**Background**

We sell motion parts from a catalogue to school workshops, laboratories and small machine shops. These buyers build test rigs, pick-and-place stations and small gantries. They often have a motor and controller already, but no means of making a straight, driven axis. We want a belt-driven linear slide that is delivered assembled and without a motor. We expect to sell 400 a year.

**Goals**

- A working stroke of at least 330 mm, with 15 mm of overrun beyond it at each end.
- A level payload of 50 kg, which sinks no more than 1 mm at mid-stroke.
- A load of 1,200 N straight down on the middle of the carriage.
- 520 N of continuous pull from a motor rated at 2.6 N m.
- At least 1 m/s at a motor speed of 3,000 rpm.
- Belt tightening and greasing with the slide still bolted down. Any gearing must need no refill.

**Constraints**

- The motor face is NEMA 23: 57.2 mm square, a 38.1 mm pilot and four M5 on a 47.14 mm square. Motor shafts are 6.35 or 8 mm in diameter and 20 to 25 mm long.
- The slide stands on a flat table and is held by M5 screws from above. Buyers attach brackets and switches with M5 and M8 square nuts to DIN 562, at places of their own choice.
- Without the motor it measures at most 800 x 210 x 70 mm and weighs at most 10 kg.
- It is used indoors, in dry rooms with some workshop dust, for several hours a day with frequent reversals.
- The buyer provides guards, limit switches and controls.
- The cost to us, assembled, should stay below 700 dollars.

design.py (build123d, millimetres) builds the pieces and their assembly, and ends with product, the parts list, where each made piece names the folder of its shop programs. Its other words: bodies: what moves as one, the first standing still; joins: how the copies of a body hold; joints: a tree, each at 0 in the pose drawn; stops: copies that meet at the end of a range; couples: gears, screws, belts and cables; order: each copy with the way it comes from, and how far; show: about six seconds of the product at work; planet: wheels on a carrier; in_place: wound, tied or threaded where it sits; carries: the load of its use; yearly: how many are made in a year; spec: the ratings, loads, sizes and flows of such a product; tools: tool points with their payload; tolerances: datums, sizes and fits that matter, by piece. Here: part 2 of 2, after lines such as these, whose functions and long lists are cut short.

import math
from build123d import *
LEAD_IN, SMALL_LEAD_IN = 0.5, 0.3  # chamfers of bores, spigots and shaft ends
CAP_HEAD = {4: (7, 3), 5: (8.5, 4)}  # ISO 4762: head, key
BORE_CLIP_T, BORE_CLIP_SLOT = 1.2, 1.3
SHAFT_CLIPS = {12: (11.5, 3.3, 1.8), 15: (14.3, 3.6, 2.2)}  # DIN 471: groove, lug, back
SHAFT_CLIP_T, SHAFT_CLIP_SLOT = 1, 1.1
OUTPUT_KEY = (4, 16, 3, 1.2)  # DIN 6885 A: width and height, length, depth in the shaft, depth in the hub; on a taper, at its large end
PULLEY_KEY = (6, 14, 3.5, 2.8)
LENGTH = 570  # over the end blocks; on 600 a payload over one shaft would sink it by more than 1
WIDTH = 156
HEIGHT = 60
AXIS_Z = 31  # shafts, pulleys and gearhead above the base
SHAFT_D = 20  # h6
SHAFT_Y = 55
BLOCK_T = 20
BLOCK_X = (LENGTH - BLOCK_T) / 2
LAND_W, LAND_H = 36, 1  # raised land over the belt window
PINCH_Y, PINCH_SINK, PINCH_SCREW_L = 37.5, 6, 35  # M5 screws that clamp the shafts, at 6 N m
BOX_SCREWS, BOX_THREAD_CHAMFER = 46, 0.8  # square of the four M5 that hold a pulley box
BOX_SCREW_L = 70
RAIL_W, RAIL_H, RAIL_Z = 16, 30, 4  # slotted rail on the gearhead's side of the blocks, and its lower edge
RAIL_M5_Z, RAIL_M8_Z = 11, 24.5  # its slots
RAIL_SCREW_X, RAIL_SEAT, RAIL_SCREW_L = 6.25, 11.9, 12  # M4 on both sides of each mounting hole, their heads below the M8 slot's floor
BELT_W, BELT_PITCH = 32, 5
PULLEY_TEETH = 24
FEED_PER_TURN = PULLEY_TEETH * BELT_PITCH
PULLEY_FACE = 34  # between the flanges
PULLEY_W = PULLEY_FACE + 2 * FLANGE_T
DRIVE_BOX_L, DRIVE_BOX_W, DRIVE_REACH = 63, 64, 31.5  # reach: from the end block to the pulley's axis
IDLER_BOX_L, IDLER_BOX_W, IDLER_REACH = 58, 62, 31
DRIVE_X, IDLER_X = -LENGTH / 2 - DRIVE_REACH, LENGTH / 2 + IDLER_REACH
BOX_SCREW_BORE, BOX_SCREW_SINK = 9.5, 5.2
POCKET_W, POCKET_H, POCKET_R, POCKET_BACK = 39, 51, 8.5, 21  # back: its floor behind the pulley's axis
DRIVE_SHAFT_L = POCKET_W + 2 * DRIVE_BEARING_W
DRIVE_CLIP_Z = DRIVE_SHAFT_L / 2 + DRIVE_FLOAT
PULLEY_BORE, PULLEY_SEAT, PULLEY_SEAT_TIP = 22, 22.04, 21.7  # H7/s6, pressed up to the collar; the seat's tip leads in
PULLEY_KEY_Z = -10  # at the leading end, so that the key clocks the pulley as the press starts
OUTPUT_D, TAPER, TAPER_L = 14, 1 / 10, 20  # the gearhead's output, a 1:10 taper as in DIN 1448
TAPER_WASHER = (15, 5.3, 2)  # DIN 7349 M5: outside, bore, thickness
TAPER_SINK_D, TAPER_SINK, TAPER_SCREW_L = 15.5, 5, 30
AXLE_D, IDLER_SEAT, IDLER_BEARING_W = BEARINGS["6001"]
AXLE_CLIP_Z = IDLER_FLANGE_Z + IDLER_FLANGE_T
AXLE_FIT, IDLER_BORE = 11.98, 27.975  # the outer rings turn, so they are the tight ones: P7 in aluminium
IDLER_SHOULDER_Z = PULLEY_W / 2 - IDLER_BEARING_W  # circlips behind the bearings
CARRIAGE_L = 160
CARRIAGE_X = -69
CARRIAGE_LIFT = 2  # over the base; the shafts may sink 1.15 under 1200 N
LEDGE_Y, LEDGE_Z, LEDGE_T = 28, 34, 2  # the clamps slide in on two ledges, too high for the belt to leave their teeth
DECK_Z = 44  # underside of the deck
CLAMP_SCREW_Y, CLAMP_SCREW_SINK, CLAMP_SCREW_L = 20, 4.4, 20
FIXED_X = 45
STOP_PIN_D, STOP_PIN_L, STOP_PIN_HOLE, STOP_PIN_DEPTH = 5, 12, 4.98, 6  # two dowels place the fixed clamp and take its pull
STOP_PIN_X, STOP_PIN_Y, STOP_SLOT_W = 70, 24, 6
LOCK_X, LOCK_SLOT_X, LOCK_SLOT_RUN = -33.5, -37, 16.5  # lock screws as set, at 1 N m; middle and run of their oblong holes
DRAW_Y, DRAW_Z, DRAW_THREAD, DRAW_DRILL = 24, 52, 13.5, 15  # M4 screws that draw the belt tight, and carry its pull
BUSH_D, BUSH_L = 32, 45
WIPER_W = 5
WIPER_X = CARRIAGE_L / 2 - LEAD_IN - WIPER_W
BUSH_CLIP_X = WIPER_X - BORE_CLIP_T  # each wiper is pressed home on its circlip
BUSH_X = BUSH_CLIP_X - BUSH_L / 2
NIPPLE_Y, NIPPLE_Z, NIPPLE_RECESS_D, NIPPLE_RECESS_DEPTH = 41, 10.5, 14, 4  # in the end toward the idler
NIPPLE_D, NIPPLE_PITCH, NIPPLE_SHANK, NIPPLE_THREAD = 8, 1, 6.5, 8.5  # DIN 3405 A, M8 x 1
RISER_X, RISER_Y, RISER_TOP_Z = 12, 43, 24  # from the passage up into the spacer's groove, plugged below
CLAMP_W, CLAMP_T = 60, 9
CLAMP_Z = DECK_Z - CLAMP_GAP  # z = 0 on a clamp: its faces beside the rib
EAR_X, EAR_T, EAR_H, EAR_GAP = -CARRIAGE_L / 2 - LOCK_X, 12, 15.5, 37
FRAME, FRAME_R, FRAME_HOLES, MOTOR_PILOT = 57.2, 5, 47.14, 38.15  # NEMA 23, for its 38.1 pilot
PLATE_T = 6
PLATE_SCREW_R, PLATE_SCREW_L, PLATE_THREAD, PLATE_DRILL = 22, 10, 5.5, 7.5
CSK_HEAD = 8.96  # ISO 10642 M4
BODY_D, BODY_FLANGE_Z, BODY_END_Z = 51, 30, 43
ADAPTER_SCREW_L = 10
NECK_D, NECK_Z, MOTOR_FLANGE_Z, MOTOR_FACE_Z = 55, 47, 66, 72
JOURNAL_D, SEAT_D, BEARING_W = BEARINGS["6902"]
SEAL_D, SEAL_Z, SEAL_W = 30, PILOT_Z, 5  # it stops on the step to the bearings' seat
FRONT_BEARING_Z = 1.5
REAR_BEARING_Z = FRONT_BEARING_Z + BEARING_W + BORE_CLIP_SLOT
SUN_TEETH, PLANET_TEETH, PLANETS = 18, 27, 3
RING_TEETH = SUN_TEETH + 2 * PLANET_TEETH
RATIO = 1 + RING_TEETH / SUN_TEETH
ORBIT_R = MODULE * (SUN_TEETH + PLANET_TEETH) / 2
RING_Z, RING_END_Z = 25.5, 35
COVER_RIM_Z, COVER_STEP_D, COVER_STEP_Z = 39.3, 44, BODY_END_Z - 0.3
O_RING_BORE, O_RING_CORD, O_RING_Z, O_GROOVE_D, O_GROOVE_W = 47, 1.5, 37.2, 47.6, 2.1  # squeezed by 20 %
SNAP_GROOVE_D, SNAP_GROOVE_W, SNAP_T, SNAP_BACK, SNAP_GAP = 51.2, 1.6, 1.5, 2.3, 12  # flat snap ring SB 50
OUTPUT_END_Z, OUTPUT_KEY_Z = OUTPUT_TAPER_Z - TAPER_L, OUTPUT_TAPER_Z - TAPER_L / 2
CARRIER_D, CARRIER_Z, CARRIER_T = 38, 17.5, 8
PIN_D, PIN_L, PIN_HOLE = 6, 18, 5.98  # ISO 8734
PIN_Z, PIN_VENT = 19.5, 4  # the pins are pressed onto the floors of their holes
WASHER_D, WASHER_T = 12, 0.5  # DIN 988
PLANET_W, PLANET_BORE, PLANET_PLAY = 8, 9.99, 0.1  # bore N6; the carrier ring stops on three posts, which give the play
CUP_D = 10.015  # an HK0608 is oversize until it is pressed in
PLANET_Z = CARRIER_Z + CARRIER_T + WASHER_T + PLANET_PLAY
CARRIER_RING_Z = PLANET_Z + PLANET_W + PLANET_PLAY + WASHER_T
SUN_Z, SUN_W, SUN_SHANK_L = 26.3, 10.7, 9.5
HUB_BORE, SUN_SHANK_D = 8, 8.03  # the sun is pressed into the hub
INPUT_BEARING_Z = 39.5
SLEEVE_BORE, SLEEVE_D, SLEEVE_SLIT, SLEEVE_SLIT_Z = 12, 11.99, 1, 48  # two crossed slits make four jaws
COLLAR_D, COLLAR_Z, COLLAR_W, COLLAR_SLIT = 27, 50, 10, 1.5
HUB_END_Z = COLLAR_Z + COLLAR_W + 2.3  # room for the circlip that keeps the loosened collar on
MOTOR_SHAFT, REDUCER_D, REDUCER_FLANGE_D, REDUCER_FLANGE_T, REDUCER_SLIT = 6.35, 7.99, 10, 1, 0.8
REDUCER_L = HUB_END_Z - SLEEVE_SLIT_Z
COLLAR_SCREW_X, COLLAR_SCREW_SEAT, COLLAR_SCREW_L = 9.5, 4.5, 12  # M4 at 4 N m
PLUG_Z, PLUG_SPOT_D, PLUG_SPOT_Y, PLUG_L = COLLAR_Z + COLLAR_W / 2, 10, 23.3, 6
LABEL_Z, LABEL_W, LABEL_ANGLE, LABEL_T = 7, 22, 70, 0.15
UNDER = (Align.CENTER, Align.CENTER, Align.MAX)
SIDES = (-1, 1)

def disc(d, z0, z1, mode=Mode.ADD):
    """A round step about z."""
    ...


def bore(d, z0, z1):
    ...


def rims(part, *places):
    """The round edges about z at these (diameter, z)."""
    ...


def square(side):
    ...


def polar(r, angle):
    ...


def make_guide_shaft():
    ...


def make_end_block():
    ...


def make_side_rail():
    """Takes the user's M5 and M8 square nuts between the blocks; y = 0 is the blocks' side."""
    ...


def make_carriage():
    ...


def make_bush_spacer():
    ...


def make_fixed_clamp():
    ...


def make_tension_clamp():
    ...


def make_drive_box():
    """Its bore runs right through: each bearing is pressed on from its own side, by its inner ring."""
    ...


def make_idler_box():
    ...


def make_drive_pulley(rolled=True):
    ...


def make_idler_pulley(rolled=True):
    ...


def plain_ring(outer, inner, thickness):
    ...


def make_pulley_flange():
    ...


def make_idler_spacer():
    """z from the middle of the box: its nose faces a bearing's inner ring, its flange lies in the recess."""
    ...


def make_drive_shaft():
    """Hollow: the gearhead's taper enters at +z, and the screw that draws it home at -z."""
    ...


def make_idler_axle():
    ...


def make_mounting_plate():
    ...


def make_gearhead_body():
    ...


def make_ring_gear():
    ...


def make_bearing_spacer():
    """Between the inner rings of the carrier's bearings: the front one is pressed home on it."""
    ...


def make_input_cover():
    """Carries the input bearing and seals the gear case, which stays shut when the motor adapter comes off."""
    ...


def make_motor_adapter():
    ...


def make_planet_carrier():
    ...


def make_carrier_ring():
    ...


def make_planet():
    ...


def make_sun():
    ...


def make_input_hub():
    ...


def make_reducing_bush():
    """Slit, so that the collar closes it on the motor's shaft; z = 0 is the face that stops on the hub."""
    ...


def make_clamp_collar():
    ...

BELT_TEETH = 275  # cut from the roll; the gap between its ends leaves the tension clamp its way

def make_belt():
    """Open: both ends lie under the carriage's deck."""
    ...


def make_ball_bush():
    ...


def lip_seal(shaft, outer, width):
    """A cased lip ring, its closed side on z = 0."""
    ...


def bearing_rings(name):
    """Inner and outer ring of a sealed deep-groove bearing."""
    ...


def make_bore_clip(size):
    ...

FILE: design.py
def make_shaft_clip(size):
    groove, lug, back = SHAFT_CLIPS[size]
    hole, lug_w, gap = 1.7, 3.4, 3.3
    inner, across = groove / 2, (gap + lug_w) / 2
    with BuildPart() as ring:
        with BuildSketch() as flat:
            with Locations((0, 0.2 * back)):
                Circle(inner + 0.8 * back)  # the ring thins toward its lugs
            with Locations(*[(side * across, -0.6 * inner) for side in SIDES]):
                Rectangle(lug_w, inner + lug, align=(Align.CENTER, Align.MAX))
            Circle(inner + lug, mode=Mode.INTERSECT)
            Circle(inner, mode=Mode.SUBTRACT)
            Rectangle(gap, inner + 2 * lug, align=(Align.CENTER, Align.MAX), mode=Mode.SUBTRACT)
            fillet(flat.vertices(), 0.15 * back)
            with Locations(*[(side * across, -math.sqrt((inner + lug - hole) ** 2 - across**2)) for side in SIDES]):
                Circle(hole / 2, mode=Mode.SUBTRACT)
        extrude(amount=SHAFT_CLIP_T)
    return ring.part


def make_snap_ring():
    with BuildPart() as ring:
        with BuildSketch():
            Circle(SNAP_GROOVE_D / 2)
            Circle(SNAP_GROOVE_D / 2 - SNAP_BACK, mode=Mode.SUBTRACT)
            Rectangle(SNAP_GAP, SNAP_GROOVE_D, align=(Align.CENTER, Align.MAX), mode=Mode.SUBTRACT)
        extrude(amount=SNAP_T)
    return ring.part


def make_o_ring():
    with BuildPart() as ring:
        Torus((O_RING_BORE + O_RING_CORD) / 2, O_RING_CORD / 2)
    return ring.part


def make_key(key):
    with BuildPart() as bar:
        with BuildSketch():
            SlotOverall(key[1], key[0])
        extrude(amount=key[0])
        chamfer(bar.edges().filter_by(Axis.Z, reverse=True), key[0] / 20)
    return bar.part


def needle_bearing():
    """Cup and caged needles of an HK0608, about their middle."""
    needle, wall = 1.5, 0.5
    middle, room = (PIN_D + needle) / 2, PLANET_W - 2 * wall
    with BuildPart() as cup:
        Cylinder(CUP_D / 2, PLANET_W)
        fillet(cup.edges().filter_by(GeomType.CIRCLE), 0.8 * wall)
        Cylinder(CUP_D / 2 - wall, room, mode=Mode.SUBTRACT)
        Cylinder(PIN_D / 2 + 0.2 * needle, PLANET_W, mode=Mode.SUBTRACT)  # the lips keep the cage in
    with BuildPart() as needles:
        Cylinder(middle + 0.25 * needle, room - 0.2)
        Cylinder(middle - 0.2 * needle, room, mode=Mode.SUBTRACT)
        with PolarLocations(middle, 12):
            Cylinder(needle / 2 - 0.01, room - 0.4 * needle - 0.6)
    return cup.part, needles.part


def make_dowel(d, length):
    with BuildPart() as pin:
        disc(d, 0, length)
        chamfer(pin.edges().filter_by(GeomType.CIRCLE), LEAD_IN)
    return pin.part


def make_grease_nipple():
    with BuildPart() as nipple:
        shank(nipple, NIPPLE_D, NIPPLE_SHANK)
        with BuildSketch():
            RegularPolygon(9 / 2, 6, major_radius=False)
        extrude(amount=3)
        with Locations((0, 0, 3)):
            Cone(1, 3, 1.5, align=UNDER, mode=Mode.SUBTRACT)  # the funnel
        with Locations((0, 0, 0.9)):
            Sphere(1.1)  # the ball that closes it
        bore(3, -NIPPLE_SHANK, -1)
    return nipple.part


def make_label():
    with BuildPart() as label:
        with BuildSketch(Plane.XZ):
            with Locations((BODY_D / 2, 0)):
                Rectangle(LABEL_T, LABEL_W, align=(Align.MIN, Align.MIN))
        revolve(axis=Axis.Z, revolution_arc=LABEL_ANGLE)
    return label.part


def shank(screw, d, length):
    disc(d, -length, 0)
    chamfer(rims(screw, (d, -length)), 0.12 * d)


def hex_socket(key, top, depth):
    with BuildSketch(Plane.XY.offset(top), mode=Mode.PRIVATE) as hexagon:
        RegularPolygon(key / 2, 6, major_radius=False)
    extrude(hexagon.sketch, amount=-depth, mode=Mode.SUBTRACT)


def make_cap_screw(d, length):
    head, key = CAP_HEAD[d]
    with BuildPart() as screw:
        shank(screw, d, length)
        disc(head, 0, d)
        chamfer(rims(screw, (head, d)), 0.1 * d)
        hex_socket(key, d, 0.55 * d)
    return screw.part


def make_button_screw(length):
    with BuildPart() as screw:
        shank(screw, 5, length)
        with BuildSketch(Plane.XZ):
            with BuildLine():
                Polyline((1.9, 2.75), (0, 2.75), (0, 0), (4.75, 0), (4.75, 0.4))
                RadiusArc((4.75, 0.4), (1.9, 2.75), -5.5)
            make_face()
        revolve(axis=Axis.Z)
        hex_socket(3, 2.75, 1.65)
    return screw.part


def make_countersunk_screw():
    with BuildPart() as screw:
        shank(screw, 4, PLATE_SCREW_L)
        Cone(4 / 2, CSK_HEAD / 2, (CSK_HEAD - 4) / 2, align=UNDER)
        hex_socket(2.5, 0, 1.75)
    return screw.part


def make_grease_plug():
    with BuildPart() as plug:
        shank(plug, 5, PLUG_L)
        hex_socket(2.5, 0, 2.35)
    return plug.part


# ================================================================ places
ALONG_X, ALONG_Y, FLIP = Rot(0, 90, 0), Rot(90, 0, 0), Rot(180, 0, 0)  # z to +x, to -y, to -z
AT_CARRIAGE = Pos(CARRIAGE_X, 0, 0)
AT_DRIVE = Pos(DRIVE_X, 0, AXIS_Z) * ALONG_Y
AT_IDLER = Pos(IDLER_X, 0, AXIS_Z) * ALONG_Y
AT_GEARHEAD = AT_DRIVE * Pos(0, 0, DRIVE_BOX_W / 2)
AT_TAPER_SINK = AT_DRIVE * FLIP * Pos(0, 0, DRIVE_SHAFT_L / 2 - TAPER_SINK)
AT_PLANETS = [AT_GEARHEAD * Rot(0, 0, 360 * k / PLANETS) * Pos(ORBIT_R, 0, 0) for k in range(PLANETS)]
AT_BORES = [Pos(CARRIAGE_X, side * SHAFT_Y, AXIS_Z) * Rot(0, 90 * end, 0) for side in SIDES for end in SIDES]  # z toward each shaft exit
BOTH_WAYS = (Location(), FLIP)  # near side, far side


def up(z):
    return Pos(0, 0, z)


if __name__ == "__main__":
    guide_shaft, end_block, bush_spacer, flange, idler_spacer, planet = (
        make_guide_shaft(), make_end_block(), make_bush_spacer(), make_pulley_flange(), make_idler_spacer(), make_planet())
    ball_bush, wiper, nipple, pin = make_ball_bush(), lip_seal(SHAFT_D, BUSH_D, WIPER_W), make_grease_nipple(), make_dowel(PIN_D, PIN_L)
    stop_pin = make_dowel(STOP_PIN_D, STOP_PIN_L)
    bush_clip, bearing_clip, axle_clip, journal_clip = make_bore_clip(BUSH_D), make_bore_clip(SEAT_D), make_shaft_clip(AXLE_D), make_shaft_clip(JOURNAL_D)
    (drive_inner, drive_outer), (idler_inner, idler_outer), (gear_inner, gear_outer) = (bearing_rings(name) for name in ("6804", "6001", "6902"))
    needle_cup, needles = needle_bearing()
    washer = plain_ring(WASHER_D, PIN_D + 0.05, WASHER_T)
    pinch_screw, box_screw, clamp_screw, flange_screw = (
        make_cap_screw(5, PINCH_SCREW_L), make_cap_screw(5, BOX_SCREW_L), make_cap_screw(4, CLAMP_SCREW_L), make_cap_screw(4, 2 * PLATE_T))
    plate_screw, adapter_screw, grease_plug = make_countersunk_screw(), make_button_screw(ADAPTER_SCREW_L), make_grease_plug()
    rail_screw = make_cap_screw(4, RAIL_SCREW_L)
    box_backs = ((-1, LENGTH / 2 + DRIVE_BOX_L), (1, LENGTH / 2 + IDLER_BOX_L))
    gear_bearings = (FRONT_BEARING_Z, REAR_BEARING_Z, INPUT_BEARING_Z)
    key_floor = Rot(0, 90, 0)
    assembly = Compound(children=[
        *[Pos(0, side * SHAFT_Y, AXIS_Z) * ALONG_X * guide_shaft for side in SIDES],  # Guide shaft
        *[Pos(end * BLOCK_X, 0, 0) * end_block for end in SIDES],  # End block
        *[Pos(end * BLOCK_X, side * PINCH_Y, HEIGHT - PINCH_SINK) * pinch_screw for end in SIDES for side in SIDES],  # Pinch screw
        Pos(0, -WIDTH / 2, 0) * make_side_rail(),  # Side rail-1
        *[Pos(end * BLOCK_X + side * RAIL_SCREW_X, RAIL_SEAT - RAIL_W - WIDTH / 2, RAIL_M8_Z) * ALONG_Y * rail_screw for end in SIDES for side in SIDES],  # Rail screw
        Pos(DRIVE_X, 0, AXIS_Z) * make_drive_box(),  # Drive box-1
        Pos(IDLER_X, 0, AXIS_Z) * Rot(0, 0, 180) * make_idler_box(),  # Idler box-1
        *[Pos(end * (x - BOX_SCREW_SINK), y, AXIS_Z + z) * Rot(0, 90 * end, 0) * box_screw for end, x in box_backs for y, z in square(BOX_SCREWS)],  # Box screw
        AT_DRIVE * make_belt(),  # Belt-1

        AT_CARRIAGE * make_carriage(),  # Carriage-1
        *[place * bush_spacer for place in AT_BORES[::2]],  # Bush spacer
        *[place * up(BUSH_X) * ball_bush for place in AT_BORES],  # Ball bush
        *[place * up(BUSH_CLIP_X) * bush_clip for place in AT_BORES],  # Bush circlip
        *[place * up(WIPER_X) * wiper for place in AT_BORES],  # Wiper
        *[AT_CARRIAGE * Pos(CARRIAGE_L / 2 - NIPPLE_RECESS_DEPTH, side * NIPPLE_Y, NIPPLE_Z) * ALONG_X * nipple for side in SIDES],  # Grease nipple
        *[AT_CARRIAGE * Pos(RISER_X, side * RISER_Y, CARRIAGE_LIFT) * FLIP * grease_plug for side in SIDES],  # Grease plug
        *[AT_CARRIAGE * Pos(STOP_PIN_X, side * STOP_PIN_Y, DECK_Z + STOP_PIN_DEPTH - STOP_PIN_L) * stop_pin for side in SIDES],  # Stop pin
        AT_CARRIAGE * Pos(FIXED_X, 0, CLAMP_Z) * make_fixed_clamp(),  # Fixed clamp-1
        AT_CARRIAGE * Pos(LOCK_X, 0, CLAMP_Z) * make_tension_clamp(),  # Tension clamp-1
        *[AT_CARRIAGE * Pos(x, side * CLAMP_SCREW_Y, HEIGHT - CLAMP_SCREW_SINK) * clamp_screw for x in (FIXED_X, LOCK_X) for side in SIDES],  # Clamp screw
        *[AT_CARRIAGE * Pos(LOCK_X + EAR_X + CLAMP_SCREW_SINK, side * DRAW_Y, DRAW_Z) * ALONG_X * FLIP * clamp_screw for side in SIDES],  # Tension screw

        AT_DRIVE * Rot(0, 0, 180) * make_drive_pulley(),  # Drive pulley-1
        AT_IDLER * Rot(0, 0, 180 / PULLEY_TEETH) * make_idler_pulley(),  # Idler pulley-1
        *[place * way * up(PULLEY_FACE / 2) * flange for place in (AT_DRIVE, AT_IDLER) for way in BOTH_WAYS],  # Pulley flange
        AT_DRIVE * make_drive_shaft(),  # Drive shaft-1
        AT_DRIVE * up(PULLEY_KEY_Z) * Rot(0, 0, 180) * key_floor * up(PULLEY_BORE / 2 - PULLEY_KEY[2]) * make_key(PULLEY_KEY),  # Pulley key-1
        *[AT_DRIVE * way * up(POCKET_W / 2) * drive_inner for way in BOTH_WAYS],  # Drive bearing inner
        *[AT_DRIVE * way * up(POCKET_W / 2) * drive_outer for way in BOTH_WAYS],  # Drive bearing outer
        AT_DRIVE * FLIP * up(DRIVE_CLIP_Z) * bush_clip,  # Drive circlip-1
        AT_TAPER_SINK * plain_ring(*TAPER_WASHER),  # Taper washer-1
        AT_TAPER_SINK * up(TAPER_WASHER[2]) * make_cap_screw(5, TAPER_SCREW_L),  # Taper screw-1
        AT_IDLER * make_idler_axle(),  # Idler axle-1
        *[AT_IDLER * way * idler_spacer for way in BOTH_WAYS],  # Idler spacer
        *[AT_IDLER * way * up(IDLER_SHOULDER_Z) * idler_inner for way in BOTH_WAYS],  # Idler bearing inner
        *[AT_IDLER * way * up(IDLER_SHOULDER_Z) * idler_outer for way in BOTH_WAYS],  # Idler bearing outer
        *[AT_IDLER * way * up(IDLER_SHOULDER_Z - BORE_CLIP_T) * bearing_clip for way in BOTH_WAYS],  # Idler circlip
        *[AT_IDLER * way * up(AXLE_CLIP_Z) * axle_clip for way in BOTH_WAYS],  # Axle circlip

        AT_GEARHEAD * make_mounting_plate(),  # Mounting plate-1
        AT_GEARHEAD * make_gearhead_body(),  # Gearhead body-1
        AT_GEARHEAD * up(RING_Z) * make_ring_gear(),  # Ring gear-1
        AT_GEARHEAD * make_input_cover(),  # Input cover-1
        AT_GEARHEAD * up(O_RING_Z) * make_o_ring(),  # Cover O-ring-1
        AT_GEARHEAD * up(COVER_RIM_Z) * make_snap_ring(),  # Cover snap ring-1
        AT_GEARHEAD * make_motor_adapter(),  # Motor adapter-1
        *[AT_GEARHEAD * Rot(0, 0, 90 * k) * Pos(PLATE_SCREW_R, 0, 0) * FLIP * plate_screw for k in range(4)],  # Plate screw
        *[AT_GEARHEAD * Pos(x, y, PLATE_T) * flange_screw for x, y in square(FRAME_HOLES)],  # Gearhead screw
        *[AT_GEARHEAD * Pos(x, y, NECK_Z) * adapter_screw for x, y in square(FRAME_HOLES)],  # Adapter screw
        AT_GEARHEAD * Pos(COLLAR_SCREW_X, PLUG_SPOT_Y, PLUG_Z) * ALONG_Y * FLIP * make_button_screw(PLUG_L),  # Access plug-1
        AT_GEARHEAD * up(LABEL_Z) * Rot(0, 0, 90 - LABEL_ANGLE / 2) * make_label(),  # Rating label-1
        AT_GEARHEAD * up(SEAL_Z) * lip_seal(JOURNAL_D, SEAL_D, SEAL_W),  # Output seal-1
        *[AT_GEARHEAD * up(z) * gear_inner for z in gear_bearings],  # Gear bearing inner
        *[AT_GEARHEAD * up(z) * gear_outer for z in gear_bearings],  # Gear bearing outer
        *[AT_GEARHEAD * up(z + BEARING_W) * bearing_clip for z in gear_bearings[::2]],  # Gear circlip
        *[AT_GEARHEAD * up(z - SHAFT_CLIP_T) * journal_clip for z in gear_bearings[::2]],  # Journal circlip
        AT_GEARHEAD * up(FRONT_BEARING_Z + BEARING_W) * make_bearing_spacer(),  # Bearing spacer-1
        AT_GEARHEAD * make_planet_carrier(),  # Planet carrier-1
        AT_GEARHEAD * up(OUTPUT_KEY_Z) * key_floor * up(OUTPUT_D / 2 - OUTPUT_KEY[2]) * make_key(OUTPUT_KEY),  # Output key-1
        AT_GEARHEAD * up(CARRIER_RING_Z) * make_carrier_ring(),  # Carrier ring-1
        *[place * up(PIN_Z) * pin for place in AT_PLANETS],  # Planet pin
        *[place * up(z) * washer for z in (CARRIER_Z + CARRIER_T, CARRIER_RING_Z - WASHER_T) for place in AT_PLANETS],  # Thrust washer
        *[place * up(PLANET_Z) * planet for place in AT_PLANETS],  # Planet
        *[place * up(PLANET_Z + PLANET_W / 2) * needle_cup for place in AT_PLANETS],  # Needle cup
        *[place * up(PLANET_Z + PLANET_W / 2) * needles for place in AT_PLANETS],  # Needles
        AT_GEARHEAD * up(SUN_Z) * make_sun(),  # Sun-1
        AT_GEARHEAD * make_input_hub(),  # Input hub-1
        AT_GEARHEAD * up(COLLAR_Z) * make_clamp_collar(),  # Clamp collar-1
        AT_GEARHEAD * up(COLLAR_Z + COLLAR_W) * axle_clip,  # Collar circlip-1
        AT_GEARHEAD * up(HUB_END_Z) * make_reducing_bush(),  # Reducing bush-1
        AT_GEARHEAD * Pos(COLLAR_SCREW_X, COLLAR_SCREW_SEAT, PLUG_Z) * ALONG_Y * FLIP * make_cap_screw(4, COLLAR_SCREW_L),  # Collar screw-1
    ])


# ================================================================ product
ALUMINIUM, STEEL, ALLOY_STEEL, GEAR_STEEL = "aluminium 6061-T6", "steel C45", "alloy steel 42CrMo4", "case-hardening steel 16MnCr5"
DARK, BLACK = "#57424a anodised aluminium", "#35262e anodised aluminium"
TRAVEL = [BLOCK_T / 2 - BLOCK_X + CARRIAGE_L / 2 - CARRIAGE_X, BLOCK_X - BLOCK_T / 2 - CARRIAGE_L / 2 - CARRIAGE_X]
BELT_PULL, INPUT_TORQUE = 520, 2.6
PLUS_X, MINUS_X, NEAR, FAR, ABOVE, BELOW = [1, 0, 0], [-1, 0, 0], [0, -1, 0], [0, 1, 0], [0, 0, 1], [0, 0, -1]


def copies(piece, *numbers):
    return [f"{piece}-{n}" for n in numbers]


def made(name, material, finish, **more):
    return {name: {"folder": name.lower().replace(" ", "_"), "material": material, "finish": finish, **more}}


def bought(name, material, finish, grams, **more):
    return {"bought": name, "material": material, "finish": finish, "grams": grams, **more}


def circlip(name, grams):
    return bought(name, "spring steel", "blackened spring steel", grams, flexible=True)


def screw(name, finish="blackened steel"):
    return {"bought": name, "finish": finish}


def band(d, size, *heights):
    """The tolerance of the round faces about z that have this diameter at these heights."""
    return {"features": [{"at": [*polar(d / 2, math.pi / 4), z], "size": size} for z in heights]}


def put(names, way=None, travel=None):
    return {"put": names, "from": way, "travel": travel} if way else {"put": names}


def bearing(name, *numbers):
    return copies(f"{name} bearing inner", *numbers) + copies(f"{name} bearing outer", *numbers)


def swung_in(piece, travel):
    """Four corner screws that are stood in their holes between two flanges; a straight driver reaches them through the outer flange's holes."""
    return [{"put": [f"{piece}-{k + 1}"], "path": [[0, -travel, 0], [0, 0, z]]} for k, (_, z) in enumerate(square(40))]


def slid_in(clamp, travel):
    """A clamp takes its belt end outside the carriage's notched end, and slides in with it on the ledges: the slide can stay bolted down."""
    return {"put": [clamp], "path": [[0, 0, LEDGE_Z + CLAMP_T - CLAMP_Z], [-travel, 0, 0], [0, 0, 40]]}


EACH_PLANET = range(1, PLANETS + 1)

product = {
    "name": "Belt-driven twin-shaft linear slide, 20 x 570, with planetary gearhead",
    "yearly": 400,
    "pieces": {
        **made("Guide shaft", "hardened shaft steel", "ground steel"),
        **made("End block", ALUMINIUM, DARK),
        **made("Side rail", "aluminium 6063-T6", DARK),
        **made("Drive box", ALUMINIUM, DARK),
        **made("Idler box", ALUMINIUM, DARK),
        **made("Carriage", "aluminium 6063-T6", DARK),
        **made("Bush spacer", ALUMINIUM, "aluminium"),
        **made("Fixed clamp", ALUMINIUM, "clear anodised aluminium"),
        **made("Tension clamp", ALUMINIUM, "clear anodised aluminium"),
        **made("Drive pulley", ALUMINIUM, "aluminium", set=True),
        **made("Idler pulley", ALUMINIUM, "aluminium", set=True),
        **made("Pulley flange", "galvanised steel DX51D", "zinc steel"),
        **made("Drive shaft", STEEL, "steel"),
        **made("Idler axle", "stainless steel 303", "stainless steel"),
        **made("Idler spacer", "stainless steel 303", "stainless steel"),
        **made("Mounting plate", ALUMINIUM, BLACK),
        **made("Gearhead body", STEEL, "#35262e blackened steel"),
        **made("Ring gear", ALLOY_STEEL, "steel"),
        **made("Bearing spacer", "free-cutting steel 11SMnPb30", "steel"),
        **made("Input cover", ALUMINIUM, BLACK),
        **made("Motor adapter", ALUMINIUM, BLACK),
        **made("Planet carrier", ALLOY_STEEL, "steel"),
        **made("Carrier ring", STEEL, "steel"),
        **made("Planet", GEAR_STEEL, "steel"),
        **made("Sun", GEAR_STEEL, "steel"),
        **made("Input hub", ALLOY_STEEL, "steel"),
        **made("Clamp collar", ALLOY_STEEL, "bright steel"),
        **made("Reducing bush", "stainless steel 303", "stainless steel"),
        "Belt": bought(f"timing belt AT5, {BELT_W} wide, open, {BELT_TEETH * BELT_PITCH} long, white polyurethane with steel cords", "TPU", "#c9c6b8 plastic", 144, flexible=True),
        "Ball bush": bought("self-aligning linear ball bush 20 x 32 x 45, closed, 2200 N", "bearing steel", "ground steel", 70),
        "Wiper": bought("shaft wiper 20 x 32 x 5, steel case, nbr", "rubber NBR", "black rubber", 5),
        "Output seal": bought("rotary shaft seal 15 x 30 x 5, type A, nbr", "rubber NBR", "black rubber", 5),
        "Cover O-ring": {"bought": f"ORING {O_RING_BORE}x{O_RING_CORD}", "material": "rubber NBR"},
        "Grease nipple": bought("funnel grease nipple M8 x 1, DIN 3405 A, straight", "zinc steel", "zinc steel", 3.3,
                                threads=[{"male": True, "d": NIPPLE_D, "pitch": NIPPLE_PITCH, "from": [0, 0, -NIPPLE_SHANK], "to": [0, 0, 0]}]),
        "Rating label": bought("self-adhesive polyester label 31 x 22", "PET", "white plastic", 0.2, flexible=True),
        "Bush circlip": circlip("bore circlip DIN 472 32 x 1.2, groove 33.7 x 1.3", 2.3),
        "Drive circlip": circlip("bore circlip DIN 472 32 x 1.2, groove 33.7 x 1.3", 2.3),
        "Cover snap ring": circlip("flat snap ring SB 50 for bores, 1.5 x 2.3, groove 51.2 x 1.6", 3.8),
        "Collar circlip": circlip("shaft circlip DIN 471 12 x 1, groove 11.5 x 1.1", 0.5),
        "Idler circlip": circlip("bore circlip DIN 472 28 x 1.2, groove 29.4 x 1.3", 1.8),
        "Gear circlip": circlip("bore circlip DIN 472 28 x 1.2, groove 29.4 x 1.3", 1.8),
        "Axle circlip": circlip("shaft circlip DIN 471 12 x 1, groove 11.5 x 1.1", 0.5),
        "Journal circlip": circlip("shaft circlip DIN 471 15 x 1, groove 14.3 x 1.1", 0.7),
        "Pulley key": bought("parallel key DIN6885 A 6 x 6 x 14, steel C45", STEEL, "bright steel", 3.6),
        "Output key": bought("parallel key DIN6885 A 4 x 4 x 16, steel C45", STEEL, "bright steel", 1.9),
        "Planet pin": bought("hardened dowel pin 6 m6 x 18, steel, ISO 8734", "hardened steel, 60 HRC", "ground steel", 4),
        "Stop pin": {"bought": f"ISO2338 {STOP_PIN_D}x{STOP_PIN_L}"},
        "Taper washer": bought("heavy washer DIN 7349 M5, 5.3 x 15 x 2, 200 HV", "steel", "zinc steel", 2.4),
        "Thrust washer": bought("shim ring 6 x 12 x 0.5, steel, DIN 988", "steel strip, cold rolled", "steel", 0.3),
        "Needle cup": bought("drawn cup needle bearing HK0608, 6 x 10 x 8", "case-hardened sheet steel", "bright steel", 1.16),
        "Needles": bought("drawn cup needle bearing HK0608, 6 x 10 x 8", "bearing steel 100Cr6 needles in a steel cage", "bright steel", 0.95),
        **{f"{name} bearing {ring}": {"bought": f"BEARING {size}"} for name, size in (("Drive", 6804), ("Idler", 6001), ("Gear", 6902)) for ring in ("inner", "outer")},
        # All screws but the access plug go in with medium threadlocker, which also seals the grease plugs.
        "Pinch screw": screw(f"ISO4762 M5x{PINCH_SCREW_L}"),
        "Rail screw": screw(f"ISO4762 M4x{RAIL_SCREW_L}"),
        "Box screw": screw(f"ISO4762 M5x{BOX_SCREW_L}"),
        "Clamp screw": screw(f"ISO4762 M4x{CLAMP_SCREW_L}"),
        "Tension screw": screw(f"ISO4762 M4x{CLAMP_SCREW_L}"),
        "Gearhead screw": screw(f"ISO4762 M4x{2 * PLATE_T}"),
        "Taper screw": screw(f"ISO4762 M5x{TAPER_SCREW_L}"),
        "Collar screw": screw(f"ISO4762 M4x{COLLAR_SCREW_L}"),
        "Plate screw": screw(f"ISO10642 M4x{PLATE_SCREW_L}"),
        "Adapter screw": screw(f"ISO7380 M5x{ADAPTER_SCREW_L}"),

        "Access plug": screw(f"ISO7380 M5x{PLUG_L}", "zinc steel"),
        "Grease plug": screw(f"ISO4026 M5x{PLUG_L}"),
    },
    "bodies": {
        "frame": ["End block-1"],
        "carriage": ["Carriage-1", "Fixed clamp-1", "Tension clamp-1", *copies("Clamp screw", 1, 2, 3, 4),
                     *[name for piece in ("Bush spacer", "Grease nipple", "Grease plug", "Stop pin", "Tension screw") for name in copies(piece, 1, 2)],
                     *[name for piece in ("Ball bush", "Bush circlip", "Wiper") for name in copies(piece, 1, 2, 3, 4)]],
        "drive pulley": ["Drive pulley-1", "Drive shaft-1", "Pulley key-1", "Output key-1", "Taper washer-1", "Taper screw-1",
                         "Planet carrier-1", "Carrier ring-1", "Bearing spacer-1", "Journal circlip-1",
                         *[name for piece in ("Pulley flange", "Drive bearing inner", "Gear bearing inner") for name in copies(piece, 1, 2)],
                         *copies("Planet pin", *EACH_PLANET), *copies("Needles", *EACH_PLANET), *copies("Thrust washer", *range(1, 2 * PLANETS + 1))],
        "idler pulley": ["Idler pulley-1", *copies("Pulley flange", 3, 4), *copies("Idler bearing outer", 1, 2), *copies("Idler circlip", 1, 2)],
        "input": ["Input hub-1", "Sun-1", "Clamp collar-1", "Collar screw-1", "Collar circlip-1", "Reducing bush-1", "Gear bearing inner-3", "Journal circlip-2"],
        **{f"planet {n}": [f"Planet-{n}", f"Needle cup-{n}"] for n in EACH_PLANET},
    },
    "joins": [
        *[[shaft, block, "clamp"] for shaft in copies("Guide shaft", 1, 2) for block in copies("End block", 1, 2)],
        *[[name, "Carriage-1", "press"] for name in copies("Wiper", 1, 2, 3, 4)],  # wipers and seal are oversize as sold, and drawn as they sit
        *[[name, "Carriage-1", "press"] for name in copies("Stop pin", 1, 2)],
        ["Drive pulley-1", "Drive shaft-1", "press"],
        *[[name, "Drive pulley-1", "stake"] for name in copies("Pulley flange", 1, 2)],
        *[[name, "Idler pulley-1", "stake"] for name in copies("Pulley flange", 3, 4)],
        *[[name, "Drive shaft-1", "press"] for name in copies("Drive bearing inner", 1, 2)],
        *[[name, "Idler pulley-1", "press"] for name in copies("Idler bearing outer", 1, 2)],
        *[[name, "Planet carrier-1", "press"] for name in copies("Gear bearing inner", 1, 2)],
        ["Output seal-1", "Gearhead body-1", "press"],
        ["Ring gear-1", "Gearhead body-1", "press"],
        *[[name, cheek, "press"] for name in copies("Planet pin", *EACH_PLANET) for cheek in ("Planet carrier-1", "Carrier ring-1")],
        *[[f"Needle cup-{n}", f"Planet-{n}", "press"] for n in EACH_PLANET],
        ["Gear bearing inner-3", "Input hub-1", "press"],
        ["Sun-1", "Input hub-1", "press"],
        ["Clamp collar-1", "Input hub-1", "clamp"],
        ["Reducing bush-1", "Input hub-1", "clamp"],
        ["Rating label-1", "Gearhead body-1", "glue"],
    ],
    "joints": [
        {"name": "travel", "type": "slide", "on": "frame", "moves": "carriage", "at": [CARRIAGE_X, -SHAFT_Y, AXIS_Z], "axis": PLUS_X, "range": TRAVEL},
        {"name": "drive pulley", "type": "hinge", "on": "frame", "moves": "drive pulley", "at": [DRIVE_X, 0, AXIS_Z], "axis": FAR},
        {"name": "idler pulley", "type": "hinge", "on": "frame", "moves": "idler pulley", "at": [IDLER_X, 0, AXIS_Z], "axis": FAR},
        {"name": "input", "type": "hinge", "on": "frame", "moves": "input", "at": list((AT_GEARHEAD * up(INPUT_BEARING_Z + BEARING_W / 2)).position), "axis": FAR},
        *[{"name": f"planet {n}", "type": "hinge", "on": "drive pulley", "moves": f"planet {n}", "at": list((place * up(PLANET_Z + PLANET_W / 2)).position), "axis": FAR}
          for n, place in zip(EACH_PLANET, AT_PLANETS)],
    ],
    "stops": [{"joint": "travel", "at": at, "between": ["Carriage-1", block]} for at, block in zip(TRAVEL, copies("End block", 1, 2))],
    "couples": [
        # the belt is open: it runs from the tension clamp round the drive pulley and the idler to the fixed clamp
        *[{"follows": joint, "drive": "travel", "ratio": 360 / FEED_PER_TURN, "between": [wheel, clamp], "belt": "Belt-1"}
          for joint, wheel, clamp in (("drive pulley", "Drive pulley-1", "Tension clamp-1"), ("idler pulley", "Idler pulley-1", "Fixed clamp-1"))],
        *[{"follows": f"planet {n}", "drive": "drive pulley", "ratio": -RING_TEETH / PLANET_TEETH, "between": [f"Planet-{n}", "Ring gear-1"], "planet": True}
          for n in EACH_PLANET],
        {"follows": "input", "drive": "drive pulley", "ratio": RATIO, "between": ["Sun-1", "Planet-1"], "planet": True},
    ],
    "order": [
        put(["Carriage-1"]),
        put(copies("Stop pin", 1, 2), BELOW, 55),
        put(copies("Bush spacer", 1, 2), MINUS_X, 120),
        *[put(copies(piece, *numbers), way, travel) for numbers, way in (((1, 3), MINUS_X), ((2, 4), PLUS_X))
          for piece, travel in (("Ball bush", 60), ("Bush circlip", 15), ("Wiper", 10))],
        put(copies("Grease plug", 1, 2), BELOW, 15),
        put(copies("Grease nipple", 1, 2), PLUS_X, 20),
        put(copies("Guide shaft", 1, 2), PLUS_X, 330),
        put(["End block-1"], MINUS_X, 30),
        put(["End block-2"], PLUS_X, 30),
        put(copies("Pinch screw", 1, 2, 3, 4), ABOVE, 50),
        put(["Side rail-1"], NEAR, 30),
        put(copies("Rail screw", 1, 2, 3, 4), NEAR, 30),

        # The belt is laid round each pulley in the open, and the box then goes over both.
        {"group": "drive wheel", "steps": [put(["Drive pulley-1"]), put(["Pulley flange-1"], NEAR, 10), put(["Pulley flange-2"], FAR, 10)]},
        {"group": "keyed shaft", "steps": [put(["Drive shaft-1"]), put(["Pulley key-1"], MINUS_X, 10), put(bearing("Drive", 1), NEAR, 15)]},
        {"group": "drive end", "steps": [
            put(["@drive wheel"]),
            {"put": ["Belt-1"], "in_place": "wound"},
            put(["Drive box-1"], MINUS_X, 60),
            put(["@keyed shaft"], NEAR, 65),  # a sleeve backs the pulley through the far bore
            put(bearing("Drive", 2), FAR, 20),  # pressed by its inner ring, with the shaft backed at its near end
            put(["Drive circlip-1"], FAR, 10)]},
        put(["@drive end"], MINUS_X, 670),  # the belt goes ahead, through both windows and the carriage's channel
        put(copies("Box screw", 1, 2, 3, 4), MINUS_X, 80),

        {"group": "idler wheel", "steps": [
            put(["Idler pulley-1"]),
            put(["Pulley flange-3"], NEAR, 10), put(["Pulley flange-4"], FAR, 10),
            put(["Idler circlip-1"], NEAR, 20), put(["Idler circlip-2"], FAR, 20),
            put(bearing("Idler", 1), NEAR, 15), put(bearing("Idler", 2), FAR, 15)]},
        put(["@idler wheel"], NEAR, 45),  # into the belt's slack bight
        put(["Idler box-1"], PLUS_X, 60),
        put(copies("Box screw", 5, 6, 7, 8), PLUS_X, 80),
        put(["Idler spacer-1"], NEAR, 15), put(["Idler spacer-2"], FAR, 15),
        put(["Idler axle-1"], NEAR, 65),
        put(["Axle circlip-1"], NEAR, 10), put(["Axle circlip-2"], FAR, 10),

        slid_in("Fixed clamp-1", 170),
        put(copies("Clamp screw", 1, 2), ABOVE, 30),
        slid_in("Tension clamp-1", 100),
        put(copies("Tension screw", 1, 2), MINUS_X, 30),  # to 520 N of pretension
        put(copies("Clamp screw", 3, 4), ABOVE, 30),

        # The gearhead is built, greased, closed and run in by itself.
        *[{"group": f"planet set {n}", "steps": [put([f"Planet-{n}"]), put([f"Needle cup-{n}", f"Needles-{n}"], NEAR, 15)]} for n in EACH_PLANET],
        {"group": "carrier", "steps": [
            put(["Planet carrier-1"]),
            put(copies("Planet pin", *EACH_PLANET), NEAR, 15),
            put(copies("Thrust washer", *EACH_PLANET), NEAR, 20),
            *[put([f"@planet set {n}"], NEAR, 20) for n in EACH_PLANET],
            put(copies("Thrust washer", *[PLANETS + n for n in EACH_PLANET]), NEAR, 10),
            put(["Carrier ring-1"], NEAR, 10),  # the one reamed with this carrier, its spot outward and over the spotted post
            put(bearing("Gear", 2), FAR, 55)]},
        {"group": "pinion", "steps": [put(["Input hub-1"]), put(["Sun-1"], FAR, 15)]},
        {"group": "collar", "steps": [put(["Clamp collar-1"]), put(["Collar screw-1"], ABOVE, 20)]},
        {"group": "input stage", "steps": [
            put(["Input cover-1"]),
            put(["Cover O-ring-1"], FAR, 10),
            put(bearing("Gear", 3), NEAR, 20),
            put(["Gear circlip-2"], NEAR, 15),
            put(["@pinion"], NEAR, 35),
            put(["Journal circlip-2"], FAR, 20),
            put(["@collar"], NEAR, 20),
            put(["Collar circlip-1"], NEAR, 10),
            put(["Reducing bush-1"], NEAR, 20)]},
        {"group": "gearhead", "steps": [
            put(["Gearhead body-1"]),
            put(["Ring gear-1"], NEAR, 25),
            put(["Gear circlip-1"], FAR, 25),
            put(["@carrier"], NEAR, 85),
            put(["Bearing spacer-1"], FAR, 50),
            put(bearing("Gear", 1), FAR, 50),
            put(["Journal circlip-1"], FAR, 45),
            put(["Output seal-1"], FAR, 45),
            # Fill for life: 3 g of synthetic EP gear grease, NLGI 0 (DIN 51826 GP HC 0 K-30), into teeth and needles, a third of the case's free room.
            put(["@input stage"], NEAR, 25),
            put(["Cover snap ring-1"], NEAR, 30),
            put(["Output key-1"], PLUS_X, 10),
            put(["Mounting plate-1"], FAR, 50),
            put(copies("Plate screw", 1, 2, 3, 4), FAR, 20),
            put(["Rating label-1"], ABOVE, 15)]},
        put(["@gearhead"], NEAR, 50),
        *swung_in("Gearhead screw", 2 * PLATE_T + 1),
        {"group": "taper bolt", "steps": [put(["Taper screw-1"]), put(["Taper washer-1"], NEAR, 35)]},
        put(["@taper bolt"], FAR, 45),
        put(["Motor adapter-1"], NEAR, 25),
        *swung_in("Adapter screw", ADAPTER_SCREW_L + 1),
        put(["Access plug-1"], ABOVE, 15),
    ],
    "tolerances": {
        "together": [["Planet carrier", "Carrier ring"]],  # the pins' holes are drilled and reamed through both, with the ring clamped on the posts
        "Input hub": band(SLEEVE_D, "js6", PLUG_Z),
        "Reducing bush": band(REDUCER_D, "js6", -REDUCER_L / 2),
        "Sun": band(SUN_SHANK_D, "js6", SUN_W + SUN_SHANK_L / 2),
        "Drive shaft": band(PULLEY_SEAT, [-0.005, 0.008], 0),  # 22 s6
        "Idler pulley": band(IDLER_BORE, "JS7", *[side * (PULLEY_W - IDLER_BEARING_W) / 2 for side in SIDES]),
    },
    "show": [{"move": {"travel": x}, "seconds": seconds} for x, seconds in ((250, 1.5), (-115, 2), (130, 1.5), (0, 1))],
    # Sold without a motor, so it has no drives; the machine that it goes into guards the belt and the carriage's ends.
    "tools": [{"on": "Carriage-1", "at": [CARRIAGE_X, 0, HEIGHT], "payload_kg": 50}],  # level: the rated pull gives this 10 m/s2
    "carries": [{"on": ["Carriage-1"], "newtons": 1200}],
    "spec": {
        "grams": 9000,
        "size": [LENGTH + DRIVE_BOX_L + IDLER_BOX_L, (WIDTH + DRIVE_BOX_W) / 2 + MOTOR_FACE_Z, HEIGHT + LAND_H],
        "mates": [["Motor adapter-1", "NEMA 23"]],
        "work": [{"drive": "input", "by": "motor", "out": "travel", "newtons": BELT_PULL, "rated": 1000 * INPUT_TORQUE}],
        "loads": [{"joint": "input", "newton_metres": INPUT_TORQUE}, {"on": "Carriage-1", "newtons": BELT_PULL, "way": PLUS_X}],
    },
}
